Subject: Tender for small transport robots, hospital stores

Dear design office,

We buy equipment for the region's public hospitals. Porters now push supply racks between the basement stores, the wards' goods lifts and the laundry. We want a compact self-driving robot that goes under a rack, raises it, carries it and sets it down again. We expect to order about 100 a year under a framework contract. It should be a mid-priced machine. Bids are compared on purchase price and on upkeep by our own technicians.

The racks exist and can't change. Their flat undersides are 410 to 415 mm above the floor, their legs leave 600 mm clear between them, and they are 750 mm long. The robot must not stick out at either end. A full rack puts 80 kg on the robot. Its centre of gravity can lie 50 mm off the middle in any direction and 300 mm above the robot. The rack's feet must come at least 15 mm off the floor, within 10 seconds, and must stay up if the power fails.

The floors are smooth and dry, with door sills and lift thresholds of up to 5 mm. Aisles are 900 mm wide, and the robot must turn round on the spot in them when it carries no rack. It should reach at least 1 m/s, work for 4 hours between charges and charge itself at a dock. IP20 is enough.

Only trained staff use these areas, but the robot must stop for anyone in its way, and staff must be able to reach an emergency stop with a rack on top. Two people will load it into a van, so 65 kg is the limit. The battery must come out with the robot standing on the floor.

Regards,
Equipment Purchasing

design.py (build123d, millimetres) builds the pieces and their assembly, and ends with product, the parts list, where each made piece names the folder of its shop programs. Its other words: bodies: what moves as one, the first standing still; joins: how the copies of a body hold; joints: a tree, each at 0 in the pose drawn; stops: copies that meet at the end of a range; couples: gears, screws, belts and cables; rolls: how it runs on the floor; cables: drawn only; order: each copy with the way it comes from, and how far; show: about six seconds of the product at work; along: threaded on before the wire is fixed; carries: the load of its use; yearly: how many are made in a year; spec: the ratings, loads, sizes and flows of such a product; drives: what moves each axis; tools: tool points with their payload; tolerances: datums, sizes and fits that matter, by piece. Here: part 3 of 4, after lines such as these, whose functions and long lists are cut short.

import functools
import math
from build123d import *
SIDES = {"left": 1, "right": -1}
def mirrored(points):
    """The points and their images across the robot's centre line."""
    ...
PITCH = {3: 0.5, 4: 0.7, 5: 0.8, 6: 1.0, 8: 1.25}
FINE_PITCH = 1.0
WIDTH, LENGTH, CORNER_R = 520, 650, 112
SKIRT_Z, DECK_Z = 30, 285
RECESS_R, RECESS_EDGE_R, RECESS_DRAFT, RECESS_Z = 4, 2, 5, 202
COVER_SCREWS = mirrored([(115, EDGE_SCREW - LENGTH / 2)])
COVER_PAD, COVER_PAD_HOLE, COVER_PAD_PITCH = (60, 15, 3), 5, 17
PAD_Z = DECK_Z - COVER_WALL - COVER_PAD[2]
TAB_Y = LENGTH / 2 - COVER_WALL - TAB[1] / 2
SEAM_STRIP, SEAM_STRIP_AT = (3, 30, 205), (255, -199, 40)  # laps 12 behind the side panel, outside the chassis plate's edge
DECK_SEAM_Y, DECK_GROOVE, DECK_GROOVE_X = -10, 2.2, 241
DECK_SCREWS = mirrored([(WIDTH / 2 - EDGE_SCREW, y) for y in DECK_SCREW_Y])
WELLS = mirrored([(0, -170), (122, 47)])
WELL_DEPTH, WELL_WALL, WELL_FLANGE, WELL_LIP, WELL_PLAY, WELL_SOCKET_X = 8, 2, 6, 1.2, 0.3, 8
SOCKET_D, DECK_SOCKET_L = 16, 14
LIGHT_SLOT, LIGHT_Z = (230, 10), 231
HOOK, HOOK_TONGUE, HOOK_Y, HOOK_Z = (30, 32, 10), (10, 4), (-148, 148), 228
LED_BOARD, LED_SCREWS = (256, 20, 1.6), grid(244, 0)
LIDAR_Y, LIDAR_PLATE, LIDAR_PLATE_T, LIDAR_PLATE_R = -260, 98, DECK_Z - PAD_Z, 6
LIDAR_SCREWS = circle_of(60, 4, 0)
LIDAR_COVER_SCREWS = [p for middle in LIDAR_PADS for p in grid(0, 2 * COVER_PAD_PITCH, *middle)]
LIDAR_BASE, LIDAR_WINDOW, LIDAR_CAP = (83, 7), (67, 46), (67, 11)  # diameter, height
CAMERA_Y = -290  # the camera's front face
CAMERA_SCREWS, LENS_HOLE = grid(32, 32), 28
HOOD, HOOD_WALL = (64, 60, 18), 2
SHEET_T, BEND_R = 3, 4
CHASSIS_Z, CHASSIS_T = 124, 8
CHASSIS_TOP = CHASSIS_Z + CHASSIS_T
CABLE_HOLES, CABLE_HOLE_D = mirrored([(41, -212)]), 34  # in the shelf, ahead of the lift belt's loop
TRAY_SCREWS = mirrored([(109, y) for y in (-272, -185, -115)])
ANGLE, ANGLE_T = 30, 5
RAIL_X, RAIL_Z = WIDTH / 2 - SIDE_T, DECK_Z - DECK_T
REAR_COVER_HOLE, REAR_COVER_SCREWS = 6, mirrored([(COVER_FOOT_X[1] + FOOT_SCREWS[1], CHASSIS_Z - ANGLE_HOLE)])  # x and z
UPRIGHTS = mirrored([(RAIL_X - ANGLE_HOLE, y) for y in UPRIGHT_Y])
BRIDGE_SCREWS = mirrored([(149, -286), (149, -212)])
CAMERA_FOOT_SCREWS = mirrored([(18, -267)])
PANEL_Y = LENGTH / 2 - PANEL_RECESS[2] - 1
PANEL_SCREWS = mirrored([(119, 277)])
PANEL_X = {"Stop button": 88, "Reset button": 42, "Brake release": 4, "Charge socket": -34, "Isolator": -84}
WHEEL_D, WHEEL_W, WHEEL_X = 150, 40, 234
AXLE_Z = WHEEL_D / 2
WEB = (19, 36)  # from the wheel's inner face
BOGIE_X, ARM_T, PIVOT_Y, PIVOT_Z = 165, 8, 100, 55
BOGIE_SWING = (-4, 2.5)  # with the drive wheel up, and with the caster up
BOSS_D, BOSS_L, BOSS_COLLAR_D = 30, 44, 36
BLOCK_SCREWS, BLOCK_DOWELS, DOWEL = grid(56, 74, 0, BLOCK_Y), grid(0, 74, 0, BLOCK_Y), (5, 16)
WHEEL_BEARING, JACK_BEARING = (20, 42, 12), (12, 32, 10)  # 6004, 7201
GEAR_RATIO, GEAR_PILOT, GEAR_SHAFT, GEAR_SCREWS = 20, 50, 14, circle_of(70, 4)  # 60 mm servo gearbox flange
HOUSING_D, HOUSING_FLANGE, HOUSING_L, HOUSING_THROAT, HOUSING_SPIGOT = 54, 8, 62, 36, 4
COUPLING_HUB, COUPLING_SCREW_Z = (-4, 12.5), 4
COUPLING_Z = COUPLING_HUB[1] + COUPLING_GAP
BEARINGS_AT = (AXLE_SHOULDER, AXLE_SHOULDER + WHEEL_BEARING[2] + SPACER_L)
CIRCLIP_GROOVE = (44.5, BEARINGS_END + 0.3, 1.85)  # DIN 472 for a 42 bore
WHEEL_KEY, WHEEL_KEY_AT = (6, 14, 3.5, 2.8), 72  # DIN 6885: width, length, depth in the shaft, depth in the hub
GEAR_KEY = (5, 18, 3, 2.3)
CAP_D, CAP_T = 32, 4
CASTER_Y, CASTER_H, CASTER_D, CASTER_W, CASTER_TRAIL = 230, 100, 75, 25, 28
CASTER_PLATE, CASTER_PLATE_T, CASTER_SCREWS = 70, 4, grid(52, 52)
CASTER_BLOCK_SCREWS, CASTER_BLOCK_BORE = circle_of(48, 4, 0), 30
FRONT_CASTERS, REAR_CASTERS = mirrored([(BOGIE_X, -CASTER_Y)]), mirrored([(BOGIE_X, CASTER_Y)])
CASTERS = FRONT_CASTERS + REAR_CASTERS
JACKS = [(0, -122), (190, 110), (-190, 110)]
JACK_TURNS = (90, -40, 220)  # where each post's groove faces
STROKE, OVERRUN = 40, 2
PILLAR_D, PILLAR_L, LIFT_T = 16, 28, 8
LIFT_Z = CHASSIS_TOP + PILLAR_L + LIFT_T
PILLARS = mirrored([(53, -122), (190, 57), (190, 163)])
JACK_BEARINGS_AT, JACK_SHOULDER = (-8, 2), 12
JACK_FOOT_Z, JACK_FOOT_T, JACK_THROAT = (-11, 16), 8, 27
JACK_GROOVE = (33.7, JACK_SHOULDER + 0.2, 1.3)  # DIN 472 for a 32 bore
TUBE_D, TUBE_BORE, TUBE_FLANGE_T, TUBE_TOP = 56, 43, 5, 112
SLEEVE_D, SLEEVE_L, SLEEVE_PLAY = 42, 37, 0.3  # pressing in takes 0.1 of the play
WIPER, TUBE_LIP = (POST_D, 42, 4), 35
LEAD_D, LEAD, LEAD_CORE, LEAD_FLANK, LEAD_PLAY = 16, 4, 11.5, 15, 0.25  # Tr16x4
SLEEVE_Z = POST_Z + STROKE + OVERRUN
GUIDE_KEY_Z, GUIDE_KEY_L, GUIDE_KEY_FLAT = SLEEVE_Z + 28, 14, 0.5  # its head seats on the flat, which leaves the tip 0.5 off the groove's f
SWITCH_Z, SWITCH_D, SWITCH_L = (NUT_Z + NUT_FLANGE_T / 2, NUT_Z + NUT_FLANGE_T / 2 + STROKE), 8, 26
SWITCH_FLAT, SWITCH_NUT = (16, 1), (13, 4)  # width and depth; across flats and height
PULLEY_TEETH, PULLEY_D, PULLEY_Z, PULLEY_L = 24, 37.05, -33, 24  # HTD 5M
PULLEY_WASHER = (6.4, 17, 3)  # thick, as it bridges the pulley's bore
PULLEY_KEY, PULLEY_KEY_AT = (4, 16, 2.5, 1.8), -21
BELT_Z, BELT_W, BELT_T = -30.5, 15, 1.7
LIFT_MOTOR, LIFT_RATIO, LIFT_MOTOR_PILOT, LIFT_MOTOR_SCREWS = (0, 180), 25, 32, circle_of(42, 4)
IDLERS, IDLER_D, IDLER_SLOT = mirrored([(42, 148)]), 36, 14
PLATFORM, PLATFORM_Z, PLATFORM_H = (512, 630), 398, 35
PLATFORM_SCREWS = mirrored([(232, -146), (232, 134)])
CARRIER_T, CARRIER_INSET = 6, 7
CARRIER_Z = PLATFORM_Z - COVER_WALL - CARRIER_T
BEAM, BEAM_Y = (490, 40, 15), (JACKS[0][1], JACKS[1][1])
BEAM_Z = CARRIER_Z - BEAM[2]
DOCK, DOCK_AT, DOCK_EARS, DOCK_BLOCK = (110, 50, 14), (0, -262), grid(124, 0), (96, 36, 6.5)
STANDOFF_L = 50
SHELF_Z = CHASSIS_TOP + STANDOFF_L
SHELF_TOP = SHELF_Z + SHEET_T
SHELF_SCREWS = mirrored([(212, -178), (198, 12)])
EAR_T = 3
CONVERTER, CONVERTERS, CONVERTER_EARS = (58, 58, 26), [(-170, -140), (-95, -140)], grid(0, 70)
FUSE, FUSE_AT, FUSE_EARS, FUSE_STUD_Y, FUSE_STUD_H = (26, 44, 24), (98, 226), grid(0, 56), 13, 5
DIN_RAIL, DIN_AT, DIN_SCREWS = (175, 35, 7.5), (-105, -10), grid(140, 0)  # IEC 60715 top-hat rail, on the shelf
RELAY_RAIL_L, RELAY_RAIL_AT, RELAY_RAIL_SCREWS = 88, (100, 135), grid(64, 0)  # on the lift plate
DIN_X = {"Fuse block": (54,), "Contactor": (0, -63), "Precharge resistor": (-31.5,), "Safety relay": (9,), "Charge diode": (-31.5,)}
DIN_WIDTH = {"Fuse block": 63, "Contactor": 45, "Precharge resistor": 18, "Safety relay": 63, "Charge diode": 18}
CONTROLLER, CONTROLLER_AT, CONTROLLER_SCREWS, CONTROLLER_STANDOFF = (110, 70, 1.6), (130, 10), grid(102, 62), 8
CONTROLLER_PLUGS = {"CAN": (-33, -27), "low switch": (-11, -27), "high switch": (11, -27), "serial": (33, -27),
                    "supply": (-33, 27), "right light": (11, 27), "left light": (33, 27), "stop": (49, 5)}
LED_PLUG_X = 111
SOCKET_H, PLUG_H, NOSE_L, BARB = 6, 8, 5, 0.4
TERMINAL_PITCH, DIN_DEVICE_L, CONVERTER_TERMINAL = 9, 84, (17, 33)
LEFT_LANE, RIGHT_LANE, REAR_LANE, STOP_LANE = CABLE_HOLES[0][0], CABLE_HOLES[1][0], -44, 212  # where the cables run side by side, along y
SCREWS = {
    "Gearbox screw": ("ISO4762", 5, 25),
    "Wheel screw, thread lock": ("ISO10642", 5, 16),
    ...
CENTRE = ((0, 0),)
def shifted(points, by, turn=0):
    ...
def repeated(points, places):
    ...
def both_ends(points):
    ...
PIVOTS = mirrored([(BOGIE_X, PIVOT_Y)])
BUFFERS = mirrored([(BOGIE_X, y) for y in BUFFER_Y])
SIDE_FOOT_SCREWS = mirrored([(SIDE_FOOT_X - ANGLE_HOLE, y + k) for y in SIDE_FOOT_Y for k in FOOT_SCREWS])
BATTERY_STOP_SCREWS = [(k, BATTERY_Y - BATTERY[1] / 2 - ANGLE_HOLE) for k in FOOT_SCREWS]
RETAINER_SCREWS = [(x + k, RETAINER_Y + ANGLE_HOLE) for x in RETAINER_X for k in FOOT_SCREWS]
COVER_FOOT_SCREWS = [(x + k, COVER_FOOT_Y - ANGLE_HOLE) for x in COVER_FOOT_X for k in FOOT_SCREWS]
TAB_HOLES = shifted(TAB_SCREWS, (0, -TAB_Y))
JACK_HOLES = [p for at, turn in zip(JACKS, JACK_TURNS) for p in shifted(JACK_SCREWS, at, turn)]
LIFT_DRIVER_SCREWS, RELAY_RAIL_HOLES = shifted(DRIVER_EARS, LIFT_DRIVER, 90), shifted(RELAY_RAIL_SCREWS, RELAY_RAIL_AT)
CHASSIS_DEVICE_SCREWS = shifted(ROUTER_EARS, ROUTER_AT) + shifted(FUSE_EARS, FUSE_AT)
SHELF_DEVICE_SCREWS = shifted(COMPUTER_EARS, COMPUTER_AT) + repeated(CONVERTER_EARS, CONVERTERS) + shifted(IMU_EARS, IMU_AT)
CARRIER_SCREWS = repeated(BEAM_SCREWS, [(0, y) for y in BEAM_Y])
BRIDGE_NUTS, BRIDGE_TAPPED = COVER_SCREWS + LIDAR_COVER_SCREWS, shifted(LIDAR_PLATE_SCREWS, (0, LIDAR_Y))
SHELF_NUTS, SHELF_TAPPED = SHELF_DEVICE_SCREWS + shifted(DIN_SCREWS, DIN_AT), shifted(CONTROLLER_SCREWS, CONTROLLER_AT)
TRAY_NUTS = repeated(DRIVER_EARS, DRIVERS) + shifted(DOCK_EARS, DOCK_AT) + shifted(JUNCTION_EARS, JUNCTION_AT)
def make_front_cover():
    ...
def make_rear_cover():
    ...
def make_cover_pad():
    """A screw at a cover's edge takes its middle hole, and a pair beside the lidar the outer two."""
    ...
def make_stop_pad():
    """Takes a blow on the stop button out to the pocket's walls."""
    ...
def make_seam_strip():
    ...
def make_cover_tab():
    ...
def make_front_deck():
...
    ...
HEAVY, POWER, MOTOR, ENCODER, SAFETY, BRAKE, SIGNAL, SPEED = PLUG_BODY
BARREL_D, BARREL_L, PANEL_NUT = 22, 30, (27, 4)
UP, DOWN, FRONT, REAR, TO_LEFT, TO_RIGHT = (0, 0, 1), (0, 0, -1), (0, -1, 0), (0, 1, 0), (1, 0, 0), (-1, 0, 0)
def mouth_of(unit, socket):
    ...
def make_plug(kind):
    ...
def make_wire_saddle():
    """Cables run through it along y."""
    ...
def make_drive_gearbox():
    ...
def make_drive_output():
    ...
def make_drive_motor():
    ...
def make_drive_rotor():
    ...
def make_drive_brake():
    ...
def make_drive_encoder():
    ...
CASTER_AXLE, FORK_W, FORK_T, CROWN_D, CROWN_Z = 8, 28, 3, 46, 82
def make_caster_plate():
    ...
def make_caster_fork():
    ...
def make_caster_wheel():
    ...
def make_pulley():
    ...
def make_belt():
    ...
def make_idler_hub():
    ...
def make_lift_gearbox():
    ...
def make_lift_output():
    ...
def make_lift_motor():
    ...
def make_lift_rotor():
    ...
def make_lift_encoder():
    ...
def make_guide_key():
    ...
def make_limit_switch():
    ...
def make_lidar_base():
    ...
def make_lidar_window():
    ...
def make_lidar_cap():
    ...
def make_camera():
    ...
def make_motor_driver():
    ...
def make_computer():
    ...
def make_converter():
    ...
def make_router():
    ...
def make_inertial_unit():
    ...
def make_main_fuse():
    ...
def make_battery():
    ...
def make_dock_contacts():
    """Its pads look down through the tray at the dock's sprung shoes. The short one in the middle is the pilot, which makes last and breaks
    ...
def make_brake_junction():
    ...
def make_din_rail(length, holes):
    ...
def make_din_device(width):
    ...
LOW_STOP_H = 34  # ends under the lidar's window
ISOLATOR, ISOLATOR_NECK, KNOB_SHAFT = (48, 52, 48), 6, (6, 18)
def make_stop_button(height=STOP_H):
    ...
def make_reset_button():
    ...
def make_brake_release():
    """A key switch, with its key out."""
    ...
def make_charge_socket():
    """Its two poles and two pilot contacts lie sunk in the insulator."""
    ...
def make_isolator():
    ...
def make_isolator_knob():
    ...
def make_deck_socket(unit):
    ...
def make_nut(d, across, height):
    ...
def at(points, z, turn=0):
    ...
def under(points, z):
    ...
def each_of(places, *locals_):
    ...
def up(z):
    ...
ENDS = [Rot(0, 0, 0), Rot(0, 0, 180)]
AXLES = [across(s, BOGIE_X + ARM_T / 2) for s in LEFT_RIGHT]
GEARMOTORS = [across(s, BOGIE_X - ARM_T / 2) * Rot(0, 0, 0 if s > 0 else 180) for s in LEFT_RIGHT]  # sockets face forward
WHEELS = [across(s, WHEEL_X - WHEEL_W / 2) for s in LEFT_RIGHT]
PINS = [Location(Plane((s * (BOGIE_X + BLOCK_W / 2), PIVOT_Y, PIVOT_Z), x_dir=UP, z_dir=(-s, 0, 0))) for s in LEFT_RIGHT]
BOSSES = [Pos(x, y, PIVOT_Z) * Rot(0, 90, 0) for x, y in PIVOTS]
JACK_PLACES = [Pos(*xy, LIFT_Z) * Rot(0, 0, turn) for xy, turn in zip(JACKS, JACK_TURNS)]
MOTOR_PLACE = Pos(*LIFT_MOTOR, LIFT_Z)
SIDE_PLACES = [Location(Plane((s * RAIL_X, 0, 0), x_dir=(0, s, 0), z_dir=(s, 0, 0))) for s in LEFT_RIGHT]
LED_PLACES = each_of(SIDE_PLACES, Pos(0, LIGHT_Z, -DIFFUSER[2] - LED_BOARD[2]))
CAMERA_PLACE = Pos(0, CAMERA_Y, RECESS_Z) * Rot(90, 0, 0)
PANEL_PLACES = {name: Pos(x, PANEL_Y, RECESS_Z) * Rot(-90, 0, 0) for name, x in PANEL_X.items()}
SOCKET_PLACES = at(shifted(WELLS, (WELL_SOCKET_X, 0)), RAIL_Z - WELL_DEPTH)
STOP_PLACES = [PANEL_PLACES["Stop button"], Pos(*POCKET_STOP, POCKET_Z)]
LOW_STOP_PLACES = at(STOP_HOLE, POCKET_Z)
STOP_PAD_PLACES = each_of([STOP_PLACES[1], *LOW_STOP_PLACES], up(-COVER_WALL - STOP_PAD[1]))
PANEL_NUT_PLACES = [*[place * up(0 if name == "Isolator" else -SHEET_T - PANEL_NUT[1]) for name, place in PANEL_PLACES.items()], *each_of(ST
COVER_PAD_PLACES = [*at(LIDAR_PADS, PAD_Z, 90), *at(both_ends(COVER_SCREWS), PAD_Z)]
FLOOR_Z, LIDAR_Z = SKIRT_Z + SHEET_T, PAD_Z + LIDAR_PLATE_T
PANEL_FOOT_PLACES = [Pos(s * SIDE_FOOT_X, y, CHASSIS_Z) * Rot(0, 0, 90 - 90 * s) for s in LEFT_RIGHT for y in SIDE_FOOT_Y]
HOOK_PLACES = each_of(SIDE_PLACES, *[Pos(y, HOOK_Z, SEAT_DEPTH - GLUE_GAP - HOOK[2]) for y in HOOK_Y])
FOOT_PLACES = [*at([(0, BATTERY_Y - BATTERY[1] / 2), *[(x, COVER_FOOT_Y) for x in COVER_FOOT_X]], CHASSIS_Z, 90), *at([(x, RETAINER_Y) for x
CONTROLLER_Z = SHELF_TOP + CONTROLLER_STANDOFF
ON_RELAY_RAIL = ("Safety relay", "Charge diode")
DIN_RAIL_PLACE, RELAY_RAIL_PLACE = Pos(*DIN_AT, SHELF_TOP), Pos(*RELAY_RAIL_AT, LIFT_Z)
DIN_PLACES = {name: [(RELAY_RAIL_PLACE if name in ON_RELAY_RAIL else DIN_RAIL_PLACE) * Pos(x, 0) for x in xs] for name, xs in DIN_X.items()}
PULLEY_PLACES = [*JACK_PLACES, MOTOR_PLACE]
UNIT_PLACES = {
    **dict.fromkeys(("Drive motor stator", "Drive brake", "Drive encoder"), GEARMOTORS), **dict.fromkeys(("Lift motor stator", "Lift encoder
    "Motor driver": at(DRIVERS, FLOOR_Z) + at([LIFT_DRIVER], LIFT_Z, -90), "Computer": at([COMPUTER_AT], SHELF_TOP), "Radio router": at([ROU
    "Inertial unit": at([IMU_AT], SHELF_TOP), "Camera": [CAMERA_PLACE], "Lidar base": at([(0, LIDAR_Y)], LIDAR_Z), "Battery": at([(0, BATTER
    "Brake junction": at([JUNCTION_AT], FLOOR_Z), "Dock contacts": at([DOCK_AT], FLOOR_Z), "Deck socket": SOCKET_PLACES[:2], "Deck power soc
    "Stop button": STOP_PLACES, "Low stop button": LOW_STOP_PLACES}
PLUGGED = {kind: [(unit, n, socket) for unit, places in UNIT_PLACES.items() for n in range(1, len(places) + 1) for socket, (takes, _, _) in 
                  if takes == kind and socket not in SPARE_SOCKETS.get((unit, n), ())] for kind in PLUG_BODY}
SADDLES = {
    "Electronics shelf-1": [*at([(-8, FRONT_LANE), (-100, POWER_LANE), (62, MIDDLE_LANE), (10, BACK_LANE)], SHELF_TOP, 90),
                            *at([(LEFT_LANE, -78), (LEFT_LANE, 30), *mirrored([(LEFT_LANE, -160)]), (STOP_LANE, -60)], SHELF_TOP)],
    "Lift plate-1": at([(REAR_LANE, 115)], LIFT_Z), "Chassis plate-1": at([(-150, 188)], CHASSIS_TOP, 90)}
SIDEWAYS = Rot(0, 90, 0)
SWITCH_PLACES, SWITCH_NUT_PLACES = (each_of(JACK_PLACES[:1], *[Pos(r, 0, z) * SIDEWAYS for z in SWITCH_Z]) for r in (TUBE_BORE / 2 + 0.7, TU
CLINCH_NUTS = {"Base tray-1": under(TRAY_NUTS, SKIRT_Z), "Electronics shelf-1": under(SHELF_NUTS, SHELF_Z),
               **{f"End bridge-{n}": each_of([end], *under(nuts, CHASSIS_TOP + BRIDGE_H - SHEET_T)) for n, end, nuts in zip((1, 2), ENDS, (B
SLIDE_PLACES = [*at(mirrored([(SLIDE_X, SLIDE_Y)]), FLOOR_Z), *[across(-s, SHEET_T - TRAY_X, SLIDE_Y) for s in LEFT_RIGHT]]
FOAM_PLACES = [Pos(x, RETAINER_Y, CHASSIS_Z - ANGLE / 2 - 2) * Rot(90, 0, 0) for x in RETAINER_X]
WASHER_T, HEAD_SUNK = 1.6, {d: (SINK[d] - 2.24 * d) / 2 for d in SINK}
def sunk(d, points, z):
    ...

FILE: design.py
SCREW_PLACES = {
    "Gearbox screw": each_of(AXLES, *at(GEAR_SCREWS, HOUSING_FLANGE)),
    "Wheel screw, thread lock": each_of(WHEELS, *sunk(5, CENTRE, WEB[1] + CAP_T)),
    "Pivot block screw": sunk(6, repeated(BLOCK_SCREWS, PIVOTS), CHASSIS_TOP),
    "Caster screw, thread lock": under(repeated(CASTER_SCREWS, FRONT_CASTERS), CASTER_H - CASTER_PLATE_T),
    "Bogie caster screw, thread lock": under(repeated(CASTER_SCREWS, REAR_CASTERS), CASTER_H - CASTER_PLATE_T),
    "Caster block screw": sunk(6, repeated(CASTER_BLOCK_SCREWS, FRONT_CASTERS), CHASSIS_TOP),
    "Tray screw, thread lock": under(both_ends(TRAY_SCREWS), CHASSIS_Z - SHEET_T),
    "Driver screw": at(TRAY_NUTS, FLOOR_Z + EAR_T),
    "Lift driver screw": at(LIFT_DRIVER_SCREWS, LIFT_Z + EAR_T),
    "Pillar foot screw": under(PILLARS, CHASSIS_Z),
    "Pillar head screw": at(PILLARS, LIFT_Z),
    "Jack screw": at(JACK_HOLES, LIFT_Z + JACK_FOOT_T + TUBE_FLANGE_T),
    "Pulley screw, thread lock": each_of(PULLEY_PLACES, *under(CENTRE, PULLEY_Z - PULLEY_WASHER[2])),
    "Lift motor screw": under(shifted(LIFT_MOTOR_SCREWS, LIFT_MOTOR), LIFT_Z - LIFT_T + HEAD_SUNK[4]),
    "Idler screw": at(IDLERS, LIFT_Z + WASHER_T),
    "Bridge screw, thread lock": at(both_ends(BRIDGE_SCREWS), CHASSIS_TOP + SHEET_T),
    "Bracket screw, thread lock": at(CAMERA_FOOT_SCREWS + PANEL_SCREWS, CHASSIS_TOP + SHEET_T),
    "Camera screw": each_of([CAMERA_PLACE], *at(CAMERA_SCREWS, SHEET_T + HOOD_WALL)),
    "Shelf screw, thread lock": at(SHELF_SCREWS, SHELF_TOP),
    "Shelf device screw, thread lock": at(SHELF_DEVICE_SCREWS, SHELF_TOP + EAR_T),
    "Chassis device screw": at(CHASSIS_DEVICE_SCREWS, CHASSIS_TOP + EAR_T),
    "DIN rail screw": at(shifted(DIN_SCREWS, DIN_AT), SHELF_TOP + 1),
    "Relay rail screw": at(RELAY_RAIL_HOLES, LIFT_Z + 1),
    "Controller screw": at(SHELF_TAPPED, CONTROLLER_Z + CONTROLLER[2]),
    "LED board screw": each_of(LED_PLACES, *under(LED_SCREWS, 0)),
    "Battery stop screw": at(BATTERY_STOP_SCREWS, CHASSIS_TOP),
    "Retainer screw": at(RETAINER_SCREWS, CHASSIS_TOP),
    "Cover foot screw": at(COVER_FOOT_SCREWS, CHASSIS_TOP),
    "Side foot screw": under(SIDE_FOOT_SCREWS, CHASSIS_Z - ANGLE_T),
    "Rear cover screw": [Pos(x, LENGTH / 2, z) * Rot(-90, 0, 0) for x, z in REAR_COVER_SCREWS],
    "Upright screw": under(UPRIGHTS, CHASSIS_Z),
    "Rail screw": sunk(5, UPRIGHTS, RAIL_Z),
    "Cover screw": at(both_ends(COVER_SCREWS) + LIDAR_COVER_SCREWS, PAD_Z + COVER_PAD[2]),
    "Tab screw": under(TAB_HOLES, SKIRT_Z),
    "Deck screw": sunk(4, DECK_SCREWS, DECK_Z),
    "Lidar screw": under(shifted(LIDAR_SCREWS, (0, LIDAR_Y)), LIDAR_Z - LIDAR_PLATE_T + HEAD_SUNK[3]),
    "Lidar plate screw": sunk(3, BRIDGE_TAPPED, LIDAR_Z),
    "Beam screw": sunk(5, CARRIER_SCREWS, CARRIER_Z + CARRIER_T),
    "Post screw": at(JACKS, CARRIER_Z),
    "Platform screw": sunk(3, PLATFORM_SCREWS, PLATFORM_Z),
}


def plug_place(unit, n, socket):
    return UNIT_PLACES[unit][n - 1] * mouth_of(unit, socket)


def plugs(kind):
    return placed([plug_place(*seat) for seat in PLUGGED[kind]], make_plug(kind))


def placed(places, piece):
    return [place * piece for place in places]


def screws(name):
    return placed(SCREW_PLACES[name], make_screw(*SCREWS[name]))


if __name__ == "__main__":
    assembly = Compound(children=[
        up(CHASSIS_Z) * make_chassis_plate(),  # Chassis plate-1
        *placed(each_of(ENDS, up(SKIRT_Z)), make_base_tray()),  # Base tray
        *placed(each_of(ENDS, up(CHASSIS_TOP)), make_end_bridge()),  # End bridge
        *placed(at(UPRIGHTS, CHASSIS_TOP), make_upright()),  # Upright
        *placed(FOOT_PLACES, make_angle_foot()),  # Angle foot
        *placed(at(PIVOTS, CHASSIS_Z), make_pivot_block()),  # Pivot block
        *placed(at(repeated(BLOCK_DOWELS, PIVOTS), CHASSIS_TOP - DOWEL[1]), make_dowel()),  # Dowel
        *placed(PINS, make_pivot_pin()),  # Pivot pin
        *placed(each_of(PINS, up(CLIP_Z)), make_e_clip()),  # Pin clip
        *placed(at(BUFFERS, CHASSIS_Z), make_buffer()),  # Buffer
        *placed(at(FRONT_CASTERS, CASTER_H), make_caster_block()),  # Caster block
        *placed(at(CASTERS, 0), make_caster_plate()),  # Caster plate
        *placed(at(CASTERS, 0), make_caster_fork()),  # Caster fork
        *placed(each_of(at(CASTERS, CASTER_D / 2), Pos(0, CASTER_TRAIL) * SIDEWAYS), make_caster_wheel()),  # Caster wheel
        *placed([Location(Plane((x - ARM_T / 2, 0, AXLE_Z), x_dir=(0, 1, 0), z_dir=(1, 0, 0))) for x, _ in PIVOTS], make_bogie_arm()),  # Bogie arm
        *placed(at(REAR_CASTERS, CASTER_H), make_caster_seat()),  # Caster seat
        *placed(BOSSES, make_pivot_boss()),  # Pivot boss
        *placed(each_of(BOSSES, *at(CENTRE, BOSS_L / 2), *under(CENTRE, -BOSS_L / 2)), make_bush()),  # Pivot bush
        *placed(GEARMOTORS, make_drive_gearbox()),  # Drive gearbox
        *placed(each_of(AXLES, up(-ARM_T)), make_drive_output()),  # Drive output shaft
        *placed(GEARMOTORS, make_drive_motor()),  # Drive motor stator
        *placed(GEARMOTORS, make_drive_rotor()),  # Drive motor rotor
        *placed(GEARMOTORS, make_drive_brake()),  # Drive brake
        *placed(GEARMOTORS, make_drive_encoder()),  # Drive encoder
        *placed(AXLES, make_bearing_housing()),  # Bearing housing
        *placed(AXLES, make_coupling_hub()),  # Coupling hub
        *placed(each_of(AXLES, Pos(GEAR_SHAFT / 2 - GEAR_KEY[2] + GEAR_KEY[0] + SET_SCREW_L, 0, COUPLING_SCREW_Z) * SIDEWAYS), make_set_screw()),  # Coupling screw, thread lock
        *placed(each_of(AXLES, up(COUPLING_Z)), make_coupling_disc()),  # Coupling disc
        *placed(AXLES, make_stub_axle()),  # Stub axle
        *placed(each_of(AXLES, *map(up, BEARINGS_AT)), make_inner_ring(WHEEL_BEARING)),  # Wheel bearing inner ring
        *placed(each_of(AXLES, *map(up, BEARINGS_AT)), make_outer_ring(WHEEL_BEARING)),  # Wheel bearing outer ring
        *placed(each_of(AXLES, *[up(z + WHEEL_BEARING[2]) for z in BEARINGS_AT]), make_axle_spacer()),  # Axle spacer
        *placed(each_of(AXLES, up(CIRCLIP_GROOVE[1])), make_circlip(CIRCLIP_GROOVE)),  # Circlip
        *placed(AXLES, make_key(WHEEL_KEY, WHEEL_BEARING[0], WHEEL_KEY_AT)),  # Wheel key
        *placed(WHEELS, make_wheel_hub()),  # Wheel hub
        *placed(WHEELS, make_tyre()),  # Tyre
        *placed(each_of(WHEELS, up(WEB[1])), make_wheel_cap()),  # Wheel cap
        *placed(at(PILLARS, CHASSIS_TOP), make_lift_pillar()),  # Lift pillar
        up(LIFT_Z - LIFT_T) * make_lift_plate(),  # Lift plate-1
        *placed(JACK_PLACES, make_jack_foot()),  # Jack foot
        *placed(JACK_PLACES, make_jack_tube()),  # Jack tube
        *placed(each_of(JACK_PLACES, up(SLEEVE_Z)), make_guide_sleeve()),  # Guide sleeve
        *placed(each_of(JACK_PLACES, up(TUBE_TOP - WIPER[2])), make_ring(WIPER[0], WIPER[1] + 0.2, WIPER[2])),  # Wiper
        *placed(each_of(JACK_PLACES, Pos(TUBE_D / 2 - GUIDE_KEY_FLAT, 0, GUIDE_KEY_Z) * SIDEWAYS), make_guide_key()),  # Guide key
        *placed(SWITCH_PLACES, make_limit_switch()),  # Limit switch
        *placed(SWITCH_NUT_PLACES, make_nut(SWITCH_D, *SWITCH_NUT)),  # Switch nut
        *placed(each_of(JACK_PLACES, *map(up, JACK_BEARINGS_AT)), make_inner_ring(JACK_BEARING)),  # Jack bearing inner ring
        *placed(each_of(JACK_PLACES, *map(up, JACK_BEARINGS_AT)), make_outer_ring(JACK_BEARING)),  # Jack bearing outer ring
        *placed(each_of(JACK_PLACES, up(JACK_GROOVE[1])), make_circlip(JACK_GROOVE)),  # Jack circlip
        *placed(JACK_PLACES, make_lift_screw()),  # Lift screw
        *placed(JACK_PLACES, make_lift_nut()),  # Lift nut
        *placed(JACK_PLACES, make_post()),  # Post
        *placed(each_of(JACK_PLACES, up(PULLEY_Z + PULLEY_L)), make_ring(JACK_BEARING[0], 18, 1)),  # Pulley shim
        *placed(JACK_PLACES, make_key(PULLEY_KEY, JACK_BEARING[0], PULLEY_KEY_AT)),  # Pulley key
        *placed(PULLEY_PLACES, make_pulley()),  # Pulley
        *placed(each_of(PULLEY_PLACES, up(PULLEY_Z - PULLEY_WASHER[2])), make_ring(*PULLEY_WASHER)),  # Pulley washer
        MOTOR_PLACE * make_lift_gearbox(),  # Lift gearbox-1
        MOTOR_PLACE * make_lift_output(),  # Lift output shaft-1
        MOTOR_PLACE * make_lift_motor(),  # Lift motor stator-1
        MOTOR_PLACE * make_lift_rotor(),  # Lift motor rotor-1
        MOTOR_PLACE * make_lift_encoder(),  # Lift encoder-1
        *placed(at(IDLERS, LIFT_Z), make_idler_hub()),  # Idler hub
        *placed(at(IDLERS, LIFT_Z + PULLEY_Z), make_ring(12.1, IDLER_D, 20)),  # Idler roller
        *placed(at(IDLERS, LIFT_Z), make_ring(6.4, 12, WASHER_T)),  # Idler washer
        up(LIFT_Z + BELT_Z) * make_belt(),  # Lift belt-1
        *placed(at([(0, y) for y in BEAM_Y], BEAM_Z), make_beam()),  # Beam
        up(CARRIER_Z) * make_carrier_plate(),  # Carrier plate-1
        up(PLATFORM_Z - PLATFORM_H) * make_platform_cover(),  # Platform cover-1
        make_front_cover(),  # Front cover-1
        ENDS[1] * make_rear_cover(),  # Rear cover-1
        *placed(each_of(ENDS, *at(mirrored([SEAM_STRIP_AT[:2]]), SEAM_STRIP_AT[2])), make_seam_strip()),  # Seam strip
        *placed(COVER_PAD_PLACES, make_cover_pad()),  # Cover pad
        *placed(STOP_PAD_PLACES, make_stop_pad()),  # Stop pad
        Pos(0, -TAB_Y, FLOOR_Z) * make_cover_tab(),  # Cover tab-1
        *placed(under(TAB_HOLES, FLOOR_Z), make_insert()),  # Tab insert
        up(RAIL_Z) * make_front_deck(),  # Front deck-1
        up(RAIL_Z) * make_rear_deck(),  # Rear deck-1
        Pos(0, DECK_SEAM_Y, RAIL_Z) * make_deck_strip(),  # Deck strip-1
        *placed(at(WELLS, RAIL_Z), make_socket_well()),  # Socket well
        *placed(UNIT_PLACES["Deck socket"], make_deck_socket("Deck socket")),  # Deck socket
        *placed(UNIT_PLACES["Deck power socket"], make_deck_socket("Deck power socket")),  # Deck power socket
        *placed(each_of(SOCKET_PLACES, up(-WELL_WALL - 3)), make_nut(SOCKET_D, 19, 3)),  # Deck socket nut
        *placed(SIDE_PLACES, make_side_panel()),  # Side panel
        *placed(PANEL_FOOT_PLACES, make_panel_foot()),  # Panel foot
        *placed(HOOK_PLACES, make_panel_hook()),  # Panel hook
        *placed(each_of(ENDS, Pos(RAIL_X, 0, RAIL_Z)), make_side_rail()),  # Side rail
        *placed(each_of(SIDE_PLACES, Pos(0, LIGHT_Z)), make_diffuser()),  # Diffuser
        *placed(LED_PLACES, make_led_board()),  # LED board
        Pos(0, LIDAR_Y, LIDAR_Z - LIDAR_PLATE_T) * make_lidar_plate(),  # Lidar plate-1
        *placed(UNIT_PLACES["Lidar base"], make_lidar_base()),  # Lidar base
        Pos(0, LIDAR_Y, LIDAR_Z + LIDAR_BASE[1]) * make_lidar_window(),  # Lidar window-1
        Pos(0, LIDAR_Y, LIDAR_Z + LIDAR_BASE[1] + LIDAR_WINDOW[1]) * make_lidar_cap(),  # Lidar cap-1
        Pos(0, CAMERA_Y - SHEET_T, CHASSIS_TOP) * make_camera_bracket(),  # Camera bracket-1
        CAMERA_PLACE * make_camera(),  # Camera-1
        CAMERA_PLACE * up(SHEET_T) * make_camera_hood(),  # Camera hood-1
        Pos(0, PANEL_Y, CHASSIS_TOP) * ENDS[1] * make_rear_panel(),  # Rear panel-1
        *placed(STOP_PLACES, make_stop_button()),  # Stop button
        *placed(LOW_STOP_PLACES, make_stop_button(LOW_STOP_H)),  # Low stop button
        PANEL_PLACES["Reset button"] * make_reset_button(),  # Reset button-1
        PANEL_PLACES["Brake release"] * make_brake_release(),  # Brake release-1
        PANEL_PLACES["Charge socket"] * make_charge_socket(),  # Charge socket-1
        PANEL_PLACES["Isolator"] * make_isolator(),  # Isolator-1
        PANEL_PLACES["Isolator"] * make_isolator_knob(),  # Isolator knob-1
        *placed(PANEL_NUT_PLACES, make_nut(BARREL_D, *PANEL_NUT)),  # Panel nut
        *placed(UNIT_PLACES["Battery"], make_battery()),  # Battery
        *placed(SLIDE_PLACES, make_battery_slide()),  # Battery slide
        *placed(FOAM_PLACES, make_foam()),  # Battery foam
        *placed(UNIT_PLACES["Dock contacts"], make_dock_contacts()),  # Dock contacts
        Pos(*DOCK_AT, SKIRT_Z) * make_dock_ramp(),  # Dock ramp-1
        *placed(UNIT_PLACES["Brake junction"], make_brake_junction()),  # Brake junction
        Pos(*FUSE_AT, CHASSIS_TOP) * make_main_fuse(),  # Main fuse-1
        *placed(UNIT_PLACES["Radio router"], make_router()),  # Radio router
        *placed(UNIT_PLACES["Motor driver"], make_motor_driver()),  # Motor driver
        *placed(at(SHELF_SCREWS, CHASSIS_TOP), make_standoff(5, 8, STANDOFF_L, 7)),  # Shelf standoff
        up(SHELF_Z) * make_electronics_shelf(),  # Electronics shelf-1
        *placed(at(CABLE_HOLES, SHELF_Z), make_grommet(SHEET_T)),  # Shelf grommet
        *placed(UNIT_PLACES["Computer"], make_computer()),  # Computer
        Pos(*CONVERTERS[0], SHELF_TOP) * make_converter(),  # Converter 12 V-1
        Pos(*CONVERTERS[1], SHELF_TOP) * make_converter(),  # Converter 5 V-1
        *placed(UNIT_PLACES["Inertial unit"], make_inertial_unit()),  # Inertial unit
        DIN_RAIL_PLACE * make_din_rail(DIN_RAIL[0], DIN_SCREWS),  # DIN rail-1
        RELAY_RAIL_PLACE * make_din_rail(RELAY_RAIL_L, RELAY_RAIL_SCREWS),  # Relay rail-1
        *placed(DIN_PLACES["Charge diode"], make_din_device(DIN_WIDTH["Charge diode"])),  # Charge diode
        *placed(DIN_PLACES["Precharge resistor"], make_din_device(DIN_WIDTH["Precharge resistor"])),  # Precharge resistor
        *placed(DIN_PLACES["Safety relay"], make_din_device(DIN_WIDTH["Safety relay"])),  # Safety relay
        *placed(DIN_PLACES["Contactor"], make_din_device(DIN_WIDTH["Contactor"])),  # Contactor
        *placed(DIN_PLACES["Fuse block"], make_din_device(DIN_WIDTH["Fuse block"])),  # Fuse block
        *placed(at(SHELF_TAPPED, SHELF_TOP), make_standoff(3, 5.5, CONTROLLER_STANDOFF, 5)),  # Controller standoff
        Pos(*CONTROLLER_AT, CONTROLLER_Z) * make_controller_board(),  # Controller board-1
        *placed([place for places in CLINCH_NUTS.values() for place in places], make_clinch_nut()),  # Clinch nut
        *plugs(HEAVY),  # Battery plug
        *plugs(POWER),  # Power plug
        *plugs(MOTOR),  # Motor plug
        *plugs(ENCODER),  # Encoder plug
        *plugs(SAFETY),  # Safety plug
        *plugs(BRAKE),  # Brake plug
        *plugs(SIGNAL),  # Signal plug
        *plugs(SPEED),  # Speed plug
        *placed([place for places in SADDLES.values() for place in places], make_wire_saddle()),  # Wire saddle
        *screws("Gearbox screw"),  # Gearbox screw
        *screws("Wheel screw, thread lock"),  # Wheel screw, thread lock
        *screws("Pivot block screw"),  # Pivot block screw
        *screws("Caster screw, thread lock"),  # Caster screw, thread lock
        *screws("Bogie caster screw, thread lock"),  # Bogie caster screw, thread lock
        *screws("Caster block screw"),  # Caster block screw
        *screws("Tray screw, thread lock"),  # Tray screw, thread lock
        *screws("Driver screw"),  # Driver screw
        *screws("Lift driver screw"),  # Lift driver screw
        *screws("Pillar foot screw"),  # Pillar foot screw
        *screws("Pillar head screw"),  # Pillar head screw
        *screws("Jack screw"),  # Jack screw
        *screws("Pulley screw, thread lock"),  # Pulley screw, thread lock
        *screws("Lift motor screw"),  # Lift motor screw
        *screws("Idler screw"),  # Idler screw
        *screws("Bridge screw, thread lock"),  # Bridge screw, thread lock
        *screws("Bracket screw, thread lock"),  # Bracket screw, thread lock
        *screws("Camera screw"),  # Camera screw
        *screws("Shelf screw, thread lock"),  # Shelf screw, thread lock
        *screws("Shelf device screw, thread lock"),  # Shelf device screw, thread lock
        *screws("Chassis device screw"),  # Chassis device screw
        *screws("DIN rail screw"),  # DIN rail screw
        *screws("Relay rail screw"),  # Relay rail screw
        *screws("Controller screw"),  # Controller screw
        *screws("LED board screw"),  # LED board screw
        *screws("Battery stop screw"),  # Battery stop screw
        *screws("Retainer screw"),  # Retainer screw
        *screws("Cover foot screw"),  # Cover foot screw
        *screws("Rear cover screw"),  # Rear cover screw
        *screws("Side foot screw"),  # Side foot screw
        *screws("Upright screw"),  # Upright screw
        *screws("Rail screw"),  # Rail screw
        *screws("Cover screw"),  # Cover screw
        *screws("Tab screw"),  # Tab screw
        *screws("Deck screw"),  # Deck screw
        *screws("Lidar screw"),  # Lidar screw
        *screws("Lidar plate screw"),  # Lidar plate screw
        *screws("Beam screw"),  # Beam screw
        *screws("Post screw"),  # Post screw
        *screws("Platform screw"),  # Platform screw
    ])


# The product's data
def made(name, material, finish, **more):
    return {name: {"folder": name.lower().replace(" ", "_"), "material": material, "finish": finish, **more}}


def bought(name, what, finish, grams=None, **more):
    return {name: {"bought": what, "finish": finish, **({"grams": grams} if grams else {}), **more}}


def threads(d, z0, z1, points=CENTRE, male=False, pitch=None):
    return [{"male": male, "d": d, "pitch": pitch or PITCH[d], "from": [x, y, z0], "to": [x, y, z1]} for x, y in points]


def copies(name, *numbers):
    return [f"{name}-{n}" for n in numbers]


def run(name, count, group=1):
    """The copies of one group, where each group has count of them."""
    return copies(name, *range((group - 1) * count + 1, group * count + 1))


def all_of(name):
    return run(name, len(SCREW_PLACES[name]))


def numbered(n, *names):
    return [f"{name}-{n}" for name in names]


def put(what, way=None, travel=40, **more):
    return {"put": what if isinstance(what, list) else [what], **({"from": list(way), "travel": travel} if way else {}), **more}


def group(name, steps, way, travel):
    return [{"group": name, "steps": steps}, put(f"@{name}", way, travel)]


def hinge(name, on, point, axis, **more):
    return {"name": name, "type": "hinge", "on": on, "moves": name, "at": list(point), "axis": list(axis), **more}


def cable(d, colour, first, *runs, last, start="frame"):
    """A cable in straight runs, with bends of a little over three diameters. Each run names the coordinates that it
    changes, or is the letters of those that become the last point's."""
    corners, end = [dict(zip("xyz", first))], dict(zip("xyz", last))
    for change in runs:
        corners.append({**corners[-1], **({k: end[k] for k in change} if isinstance(change, str) else change)})
    points = [Vector(*c.values()) for c in (*corners, end)]
    ways = [(b - a).normalized() for a, b in zip(points, points[1:])]
    through = [(start, points[0], ways[0])]
    for p, before, after in zip(points[1:], ways, ways[1:]):
        reach = 3.3 * d * math.tan(math.radians(before.get_angle(after)) / 2)
        through += [("frame", p - before * reach, before), ("frame", p + after * reach, after)]
    through.append(("frame", points[-1], ways[-1]))
    if start != "frame":
        del through[1]
    return {"d": d, "finish": f"{colour} rubber", "through": [[body, [round(v, 1) for v in p], [round(v, 3) for v in way]] for body, p, way in through]}

ALONG_AXLE = TO_LEFT
WHITE, BLACK, ANODISED, ALU, ZINC = "#f4f4f4 paint", "#141414 paint", "black anodised", "aluminium", "zinc steel"
SHEET_ALU, PLATE_ALU = "aluminium 5052-H32", "aluminium 6061-T6"
DRIVE_UNIT = "brushless servo motor 24 V 100 W 3000 rpm 0.32 N m with planetary gearbox 20:1, brake 0.5 N m, encoder 1000 lines"
LIFT_UNIT = "brushless servo motor 24 V 60 W 3000 rpm 0.19 N m with planetary gearbox 25:1, encoder 500 lines"
CASTER_UNIT, LIDAR_UNIT = "swivel caster 75 mm, 60 kg, sealed ball races", "lidar scanner 360 degrees, 12 V 5 W, Ethernet, eight field sets chosen by three 24 V inputs, two 24 V field outputs"
JACK_BEARING_UNIT = "angular contact ball bearing 7201 B-2RS, 12x32x10, matched for pairs"
DRIVE_PARTS = ("Drive gearbox", "Drive motor stator", "Drive brake", "Drive encoder")
LIFT_PARTS = ("Lift gearbox", "Lift output shaft", "Lift motor stator", "Lift motor rotor", "Lift encoder")
COUPLING_PARTS = ("Coupling hub", "Coupling screw, thread lock", "Coupling disc")
CASTER_PARTS = ("Caster plate", "Caster fork", "Caster wheel")
CASTER_NAMES = ("front left", "front right", "rear left", "rear right")
JACK_NAMES = ("front", "left", "right")
BARREL_THREAD, SOCKET_THREAD = (threads(d, z, -12, male=True, pitch=FINE_PITCH) for d, z in ((BARREL_D, -SHEET_T), (SOCKET_D, 0)))
PAYLOAD_KG = 80

bodies = {"frame": ["Chassis plate-1"]}
joins, joints, stops, couples, drives = [], [], [], [], []

for n, (side, s) in enumerate(SIDES.items(), 1):
    bogie, wheel, rotor, axle = f"{side} bogie", f"{side} wheel", f"{side} rotor", (s * WHEEL_X, 0, AXLE_Z)
    bodies[bogie] = [*numbered(n, "Bogie arm", "Caster seat", "Pivot boss", "Bearing housing", "Circlip", *DRIVE_PARTS), *run("Pivot bush", 2, n),
                     *run("Wheel bearing outer ring", 2, n), *run("Gearbox screw", 4, n), f"Caster plate-{n + 2}", *run("Bogie caster screw, thread lock", 4, n)]
    bodies[wheel] = [*numbered(n, "Stub axle", "Drive output shaft", *COUPLING_PARTS, "Wheel key", "Wheel hub", "Tyre", "Wheel cap", "Wheel screw, thread lock"),
                     *run("Wheel bearing inner ring", 2, n), *run("Axle spacer", 2, n)]
    bodies[rotor] = [f"Drive motor rotor-{n}"]
    joints += [hinge(bogie, "frame", (s * BOGIE_X, PIVOT_Y, PIVOT_Z), ALONG_AXLE, range=list(BOGIE_SWING), holds_by="load"),
               hinge(wheel, bogie, axle, ALONG_AXLE), hinge(rotor, bogie, axle, ALONG_AXLE)]
    stops += [{"joint": bogie, "at": BOGIE_SWING[0], "between": [f"Bogie arm-{n}", f"Buffer-{n}"]},
              {"joint": bogie, "at": BOGIE_SWING[1], "between": [f"Caster seat-{n}", f"Buffer-{n + 2}"]}]
    couples.append({"follows": rotor, "drive": wheel, "ratio": GEAR_RATIO, "between": numbered(n, "Drive motor rotor", "Drive output shaft"), "unit": True})
    drives.append({"joint": wheel, "by": numbered(n, "Drive motor stator", "Drive motor rotor"), "rated": 5.7, "peak": 17, "speed": 900, "brake": True})
    joins += [[*numbered(n, "Bogie arm", other), "weld"] for other in ("Caster seat", "Pivot boss")]  # MIG fillets on both sides of the arm
    joins += [[bush, f"Pivot boss-{n}", "press"] for bush in run("Pivot bush", 2, n)]
    joins += [[dowel, f"Pivot block-{n}", "press"] for dowel in run("Dowel", 2, n)]
    joins += [[ring, f"Stub axle-{n}", "press"] for ring in run("Wheel bearing inner ring", 2, n)]
    joins += [[*numbered(n, "Wheel key", "Stub axle"), "press"], [*numbered(n, "Pin clip", "Pivot pin"), "snap"]]
    joins += [[*numbered(n, "Tyre", "Wheel hub"), "overmould"]]
    joins += [[f"Side panel-{n}", other, "glue"] for other in (*run("Panel foot", 2, n), *run("Panel hook", 2, n))]  # toughened acrylic adhesive
    joins += [[f"Side panel-{n}", f"Diffuser-{n}", "glue"]]  # elastic adhesive
    joins += [[strip, ("Front cover-1", "Rear cover-1")[n - 1], "glue"] for strip in run("Seam strip", 2, n)]  # gap-filling acrylic adhesive
    joins += [[f"Tab insert-{n}", "Cover tab-1", "press"]]  # melted in with a hot tip
    joins += [[f"Shelf grommet-{n}", "Electronics shelf-1", "snap"]]

for n, (name, (x, y)) in enumerate(zip(CASTER_NAMES, CASTERS), 1):
    swivel, wheel = f"{name} swivel", f"{name} caster"
    bodies[swivel], bodies[wheel] = [f"Caster fork-{n}"], [f"Caster wheel-{n}"]
    joints += [hinge(swivel, "frame" if (x, y) in FRONT_CASTERS else f"{name.split()[1]} bogie", (x, y, CROWN_Z), UP, holds_by="load"),
               hinge(wheel, swivel, (x, y + CASTER_TRAIL, CASTER_D / 2), ALONG_AXLE)]

bodies["platform"] = [*run("Post", 3), *run("Lift nut", 3), *run("Beam", 2), "Carrier plate-1", "Platform cover-1", *all_of("Beam screw"), *all_of("Post screw"), *all_of("Platform screw")]
# The range runs from hard stop to hard stop; the controller uses 0 to STROKE.
joints.append({"name": "lift", "type": "slide", "on": "frame", "moves": "platform", "at": [*JACKS[0], LIFT_Z + SLEEVE_Z + SLEEVE_L / 2], "axis": list(UP), "range": [-OVERRUN, STROKE + OVERRUN]})
stops += [{"joint": "lift", "at": -OVERRUN, "between": ["Lift nut-1", "Lift screw-1"]}, {"joint": "lift", "at": STROKE + OVERRUN, "between": ["Lift nut-1", "Guide sleeve-1"]}]
drives.append({"joint": "lift", "by": ["Lift motor stator-1", "Lift motor rotor-1"], "rated": 1300, "peak": 2600, "speed": 8})
for n, (name, xy) in enumerate(zip(JACK_NAMES, JACKS), 1):
    screw = f"{name} screw"
    bodies[screw] = [*numbered(n, "Lift screw", "Pulley shim", "Pulley key", "Pulley", "Pulley washer", "Pulley screw, thread lock"), *run("Jack bearing inner ring", 2, n)]
    joints.append(hinge(screw, "frame", (*xy, LIFT_Z), UP))
    couples.append({"follows": screw, "drive": "lift", "ratio": -360 / LEAD, "between": numbered(n, "Lift screw", "Lift nut")})
    joins += [[*numbered(n, a, b), "press"] for a, b in (("Lift nut", "Post"), ("Guide sleeve", "Jack tube"), ("Wiper", "Jack tube"), ("Pulley key", "Lift screw"))]
    joins += [[ring, f"Lift screw-{n}", "press"] for ring in run("Jack bearing inner ring", 2, n)]
    joins.append([f"Socket well-{n}", "Front deck-1" if n == 1 else "Rear deck-1", "glue"])
bodies["motor pulley"] = ["Lift output shaft-1", *numbered(4, "Pulley", "Pulley washer", "Pulley screw, thread lock")]
bodies["lift rotor"] = ["Lift motor rotor-1"]
joints += [hinge(name, "frame", (*LIFT_MOTOR, LIFT_Z), UP) for name in ("motor pulley", "lift rotor")]
couples += [{"follows": "motor pulley", "drive": "front screw", "between": ["Pulley-4", "Pulley-1"], "belt": "Lift belt-1"},
            {"follows": "lift rotor", "drive": "motor pulley", "ratio": LIFT_RATIO, "between": ["Lift motor rotor-1", "Lift output shaft-1"], "unit": True}]
# The idlers run on the back of an open belt and so turn the other way
for n, (side, xy) in enumerate(zip(SIDES, IDLERS), 1):
    bodies[f"{side} idler"] = [f"Idler roller-{n}"]
    joints.append(hinge(f"{side} idler", "frame", (*xy, LIFT_Z), UP))
    couples.append({"follows": f"{side} idler", "drive": "motor pulley", "between": [f"Idler roller-{n}", "Pulley-4"], "belt": "Lift belt-1", "crossed": True})
DIN_DEVICES, RELAY_DEVICES = ["Fuse block-1", *run("Contactor", 2), "Precharge resistor-1"], numbered(1, *ON_RELAY_RAIL)
joins += [*[[device, "DIN rail-1", "snap"] for device in DIN_DEVICES], *[[device, "Relay rail-1", "snap"] for device in RELAY_DEVICES]]
STUCK = {f"Wire saddle-{n}": plate for n, plate in enumerate((plate for plate, places in SADDLES.items() for _ in places), 1)}
*SHELF_SADDLES, LIFT_SADDLE, CHASSIS_SADDLE = STUCK
joins += [[saddle, plate, "glue"] for saddle, plate in STUCK.items()]
FRONT_PADS, REAR_PADS = [*run("Cover pad", 4), "Stop pad-2"], [*copies("Cover pad", 5, 6), "Stop pad-1"]
joins += [*[[pad, "Front cover-1", "glue"] for pad in FRONT_PADS], *[[pad, "Rear cover-1", "glue"] for pad in REAR_PADS]]  # gap-filling acrylic adhesive
joins += [["Deck strip-1", "Front deck-1", "glue"], ["Dock ramp-1", "Base tray-1", "glue"]]  # toughened acrylic adhesive; elastic adhesive
joins += [*[[slide, "Base tray-2", "glue"] for slide in run("Battery slide", 4)], *[[f"Battery foam-{n}", f"Angle foot-{n + 3}", "glue"] for n in (1, 2)]]
joins += [["Isolator knob-1", "Isolator-1", "press"], ["Cover tab-1", "Front cover-1", "glue"]]
CLINCHED = {f"Clinch nut-{n}": sheet for n, sheet in enumerate((sheet for sheet, places in CLINCH_NUTS.items() for _ in places), 1)}
joins += [[nut, sheet, "press"] for nut, sheet in CLINCHED.items()]
PLUG_SEATS = {f"{kind}-{k}": seat for kind, seats in PLUGGED.items() for k, seat in enumerate(seats, 1)}
for name, (unit, n, _) in PLUG_SEATS.items():
    joins.append([name, f"{unit}-{n}", "snap"])
    if unit in DRIVE_PARTS:
        bodies[f"{list(SIDES)[n - 1]} bogie"].append(name)


def plug_in(*units):
    """The steps that plug these copies' leads in, one for each way that their sockets face."""
    ways = {}
    for name, seat in PLUG_SEATS.items():
        if "{}-{}".format(*seat) in units:
            ways.setdefault(tuple(round(v) for v in Plane(plug_place(*seat)).z_dir), []).append(name)
    return [put(names, way, 2 * NOSE_L) for way, names in ways.items()]


def with_nuts(sheet):
    return [put(sheet), put([nut for nut, on in CLINCHED.items() if on == sheet], DOWN, 10)]


def bogie_steps(n, side, s):
    out, inward = (s, 0, 0), (-s, 0, 0)
    rings = [numbered(2 * n - k, "Wheel bearing inner ring", "Wheel bearing outer ring") for k in (1, 0)]
    axle = [put(f"Stub axle-{n}"), put(rings[0], out, 60), put(f"Axle spacer-{2 * n - 1}", out, 50), put(rings[1], out), put(f"Axle spacer-{2 * n}", out), put(f"Wheel key-{n}", UP, 15)]
    gearmotor = [put(numbered(n, *DRIVE_PARTS, "Drive output shaft", "Drive motor rotor")), put(f"Coupling hub-{n}", out, 30), put(f"Coupling screw, thread lock-{n}", UP, 12),
                 put(f"Coupling disc-{n}", out, 15)]
    return [put(f"Bogie arm-{n}"), put(f"Caster seat-{n}", UP, 20), put(f"Pivot boss-{n}", ALONG_AXLE),
            put(f"Pivot bush-{2 * n - 1}", ALONG_AXLE, 20), put(f"Pivot bush-{2 * n}", TO_RIGHT, 20),
            put(f"Bearing housing-{n}", out, 20), *group(f"{side} gearmotor", gearmotor, inward, 40), put(run("Gearbox screw", 4, n), out, 70),
            *group(f"{side} axle", axle, out, 70), put(f"Circlip-{n}", out, 30),
            *group(f"{side} wheel", [put(f"Wheel hub-{n}"), put(f"Tyre-{n}", out, 45)], out, 45), put(f"Wheel cap-{n}", out, 10), put(f"Wheel screw, thread lock-{n}", out, 20),
            *plug_in(*numbered(n, *DRIVE_PARTS))]


def jack_steps(n, name, xy, turn):
    radial = (*shifted([(1, 0)], (0, 0), turn)[0], 0)
    rings = [numbered(2 * n - k, "Jack bearing inner ring", "Jack bearing outer ring") for k in (1, 0)]
    return [put(f"Jack foot-{n}"), put(rings[0], UP, 30), put(rings[1], UP, 20), put(f"Jack circlip-{n}", UP, 15), put(f"Lift screw-{n}", UP, 55),
            put(f"Lift nut-{n}", UP, 80, lead=LEAD, at=[*xy, LIFT_Z]), put(f"Post-{n}", UP, 75),
            *group(f"{name} guide", [put(f"Jack tube-{n}"), put(f"Guide sleeve-{n}", DOWN, 105), put(f"Wiper-{n}", UP, 10)], UP, 210),
            put(f"Guide key-{n}", radial, 20), put(f"Pulley shim-{n}", DOWN, 30), put(f"Pulley key-{n}", radial, 10)]


lift_steps = [put("Lift plate-1"), put(numbered(1, *LIFT_PARTS), UP, 45), put(all_of("Lift motor screw"), DOWN)]
for n, jack in enumerate(zip(JACK_NAMES, JACKS, JACK_TURNS), 1):
    lift_steps += group(f"{jack[0]} jack", jack_steps(n, *jack), UP, 45)
lift_steps += [put(all_of("Jack screw"), UP, 30), put(run("Limit switch", 2), REAR, 20), put(run("Switch nut", 2), REAR, 25),
               put(run("Pulley", 4), DOWN, 30), put(run("Pulley washer", 4), DOWN, 10),
               put(all_of("Pulley screw, thread lock"), DOWN, 15), put("Lift belt-1", in_place="threaded"),
               *[put(numbered(n, "Idler hub", "Idler roller"), REAR, 60) for n in (1, 2)], put(run("Idler washer", 2), UP, 10), put(all_of("Idler screw"), UP, 25),
               put("Motor driver-3", UP), put(all_of("Lift driver screw"), UP, 15), put(LIFT_SADDLE, UP, 10), *plug_in("Motor driver-3", *numbered(1, *LIFT_PARTS)),
               put("Relay rail-1", UP, 10), put(all_of("Relay rail screw"), UP, 15), *[put(device, UP, 20) for device in RELAY_DEVICES]]

shelf_steps = [*with_nuts("Electronics shelf-1"), put(run("Shelf grommet", 2), UP, 10), put("DIN rail-1", UP, 10), put(all_of("DIN rail screw"), UP, 15), *[put(device, UP, 20) for device in DIN_DEVICES],
               put(["Computer-1", "Converter 12 V-1", "Converter 5 V-1", "Inertial unit-1"], UP), put(all_of("Shelf device screw, thread lock"), UP, 15),
               put(run("Controller standoff", 4), UP, 10), put("Controller board-1", UP, 10), put(all_of("Controller screw"), UP, 10),
               put(SHELF_SADDLES, UP, 10), *plug_in("Computer-1", "Inertial unit-1")]

order = [put("Chassis plate-1"), put(run("Buffer", 4), DOWN, 15), put(run("Lift pillar", 6), UP, 10), put(all_of("Pillar foot screw"), DOWN, 25),
         put(run("Angle foot", 3), DOWN, 10), put(all_of("Battery stop screw") + all_of("Cover foot screw"), UP, 20), put(run("Upright", 4), UP, 10), put(all_of("Upright screw"), DOWN, 20)]
for n, side in enumerate(SIDES, 1):
    order += group(f"{side} pivot", [put(f"Pivot block-{n}"), put(run("Dowel", 2, n), UP, 15)], DOWN, 15)
TRAY_UNITS = [*run("Motor driver", 2), "Brake junction-1", "Dock contacts-1"]
order += [put(all_of("Pivot block screw"), UP, 25), put(run("Caster block", 2), DOWN, 10), put(all_of("Caster block screw"), UP, 25),
          *group("front tray", [*with_nuts("Base tray-1"), put("Dock ramp-1", DOWN, 10), put(TRAY_UNITS, UP), put(all_of("Driver screw"), UP, 15), *plug_in(*TRAY_UNITS)], DOWN, 130),
          *group("rear tray", [put("Base tray-2"), put(run("Battery slide", 2), UP, 10), put("Battery slide-3", TO_RIGHT, 10), put("Battery slide-4", TO_LEFT, 10)], DOWN, 130),
          put(all_of("Tray screw, thread lock"), DOWN, 15)]
for n, (side, s) in enumerate(SIDES.items(), 1):
    order += [*group(f"{side} bogie", bogie_steps(n, side, s), DOWN, 130), put(f"Pivot pin-{n}", (s, 0, 0), 85), put(f"Pin clip-{n}", DOWN, 25)]
order += [*[put(numbered(n, *CASTER_PARTS), DOWN, 110) for n in range(1, 5)], put(all_of("Caster screw, thread lock") + all_of("Bogie caster screw, thread lock"), DOWN, 20),
          put("Battery-1", REAR, 280)]
for n in (1, 2):
    order += group(f"retainer {n}", [put(f"Angle foot-{n + 3}"), put(f"Battery foam-{n}", FRONT, 10)], REAR, 40)
order += [put(all_of("Retainer screw"), UP, 20), *plug_in("Battery-1")]
order += [*group("lift module", lift_steps, UP, 160), put(all_of("Pillar head screw"), UP, 25),
          put(["Main fuse-1", "Radio router-1"], UP), put(all_of("Chassis device screw"), UP, 15), *plug_in("Radio router-1"), put(run("Shelf standoff", 4), UP, 15),
          *group("rear panel", [put("Rear panel-1"), put(numbered(1, "Stop button", "Reset button", "Brake release", "Charge socket"), REAR), put(run("Panel nut", 4), FRONT),
                                put("Isolator-1", FRONT, 30), put("Panel nut-5", REAR, 25), put("Isolator knob-1", REAR, 20), *plug_in("Stop button-1")], UP, 120),
          put("Camera bracket-1", UP, 10), put(all_of("Bracket screw, thread lock"), UP, 15), put("Camera-1", REAR, 32), put("Camera hood-1", FRONT, 30), put(all_of("Camera screw"), FRONT, 25),
          *plug_in("Camera-1"), *group("electronics", shelf_steps, UP, 210), put(all_of("Shelf screw, thread lock"), UP, 15), put(CHASSIS_SADDLE, UP, 10),
          *group("front bridge", with_nuts("End bridge-1"), UP, 155), *group("rear bridge", with_nuts("End bridge-2"), UP, 155),
          put(all_of("Bridge screw, thread lock"), UP, 15), put(run("Side rail", 2), UP, 35), put(all_of("Rail screw"), UP, 20)]
# A side panel goes in low and is pushed up, which sets its hooks behind the rail; it comes off so with the decks in place.
for n, (side, s) in enumerate(SIDES.items(), 1):
    inward = (-s, 0, 0)
    order += [{"group": f"{side} side", "steps": [put(f"Side panel-{n}"), put([*run("Panel foot", 2, n), *run("Panel hook", 2, n), f"Diffuser-{n}"], inward, 20),
                                                  put(f"LED board-{n}", inward, 10), put(run("LED board screw", 2, n), inward, 10)]},
              put(f"@{side} side", path=[[0, 0, -HOOK_TONGUE[0]], [s * 50, 0, 0]])]
order.append(put(all_of("Side foot screw"), DOWN, 20))
nose = [put(FRONT_PADS, DOWN, 10), *group("cover tab", [put("Cover tab-1"), put(run("Tab insert", 2), DOWN, 12)], REAR, 20),
        put("Low stop button-1", UP, 45), put("Panel nut-7", DOWN, 35), *plug_in("Low stop button-1")]
tail = [put(REAR_PADS, DOWN, 10), put("Stop button-2", UP, 45), put("Panel nut-6", DOWN, 35), *plug_in("Stop button-2")]
for n, (cover, way, more) in enumerate((("Front cover", FRONT, nose), ("Rear cover", REAR, tail)), 1):
    order += group(cover.lower(), [put(f"{cover}-1"), put(run("Seam strip", 2, n), (0, -way[1], 0), 25), *more], way, 150)
order += [put(all_of("Cover screw"), UP, 15), put(all_of("Tab screw"), DOWN, 15), put(all_of("Rear cover screw"), REAR, 15),
          *group("lidar", [put("Lidar plate-1"), put(numbered(1, "Lidar base", "Lidar window", "Lidar cap"), UP, 20), put(all_of("Lidar screw"), DOWN, 12),
                           *plug_in("Lidar base-1")], UP, 25),
          put(all_of("Lidar plate screw"), UP, 12)]
for deck, strip, numbers, sockets in (("Front deck", ["Deck strip-1"], (1,), ["Deck socket-1"]), ("Rear deck", [], (2, 3), ["Deck socket-2", "Deck power socket-1"])):
    order += group(deck.lower(), [put(f"{deck}-1"), put(strip + copies("Socket well", *numbers), DOWN, 10), put(sockets, UP, 35),
                                  put(copies("Deck socket nut", *numbers), DOWN, 25), *plug_in(*sockets)], UP, 140)
order += [put(all_of("Deck screw"), UP, 15),
          *group("platform", [put("Carrier plate-1"), put(run("Beam", 2), DOWN, 10), put(all_of("Beam screw"), UP, 20), put("Platform cover-1", UP), put(all_of("Platform screw"), UP, 12)], UP, 40),
          put(all_of("Post screw"), UP, 40)]

to = dict


def plug(unit, socket, n=1, pole=0):
    """Where the lead leaves that socket's plug; single wires leave it to either side of its middle."""
    return tuple((plug_place(unit, n, socket) * Pos(pole, 0, PLUG_H)).position)


def driver(n, socket, pole=0):
    return plug("Motor driver", socket, n, pole)


def terminal(device, way, k, z, n=1):
    """The k-th terminal on the front or rear face of a device on a rail, at that height."""
    x, y, _ = DIN_PLACES[device][n - 1].position
    return x + (k - 0.5) * TERMINAL_PITCH - DIN_WIDTH[device] / 2, y + way[1] * DIN_DEVICE_L / 2, z


def converter(n, way, z):
    return *shifted([(CONVERTER_TERMINAL[0], way[1] * CONVERTER_TERMINAL[1])], CONVERTERS[n - 1])[0], z


def controller(name, dx=0):
    return *shifted([CONTROLLER_PLUGS[name]], (CONTROLLER_AT[0] + dx, CONTROLLER_AT[1]))[0], CONTROLLER_Z + CONTROLLER[2]


def panel(name, dx=0, dz=0):
    return PANEL_X[name] + dx, PANEL_Y - BARREL_L, RECESS_Z + dz


def isolator(dx, z, dy=0):
    return PANEL_X["Isolator"] + dx, PANEL_Y - SHEET_T - ISOLATOR[2] + dy, z


def main_fuse(way):
    return FUSE_AT[0], FUSE_AT[1] + way[1] * FUSE_STUD_Y, CHASSIS_TOP + FUSE[2] + FUSE_STUD_H


def limit_switch(n):
    return tuple((SWITCH_PLACES[n - 1] * up(SWITCH_L)).position)


def light_bar(side, dz):
    return tuple((LED_PLACES[list(SIDES).index(side)] * Pos(LED_PLUG_X, dz)).position)


FUSES, CONTACTOR, PRECHARGE, RELAY, DIODE = DIN_X
LEVEL = {1: 207, 2: 212, 3: 217, 4: 222}  # cables lie in layers; these are also the contactors' poles: lift, left wheel, right wheel, top module
WALL_LANE, SIDE_BY_SIDE = 226, 3


def drop(level, higher=0):
    """From a lane, down through its grommet and the chassis window. A higher cable drops further forward, and turns lower."""
    return to(y=CABLE_HOLES[0][1] + 5 * (2 - level)), to(z=120 - 8 * level + higher)


def to_tray(column, level):
    """From behind the shelf into the left lane, and along it to the front tray."""
    return to(x=LEFT_LANE + column * SIDE_BY_SIDE, z=LEVEL[level]), *drop(level)
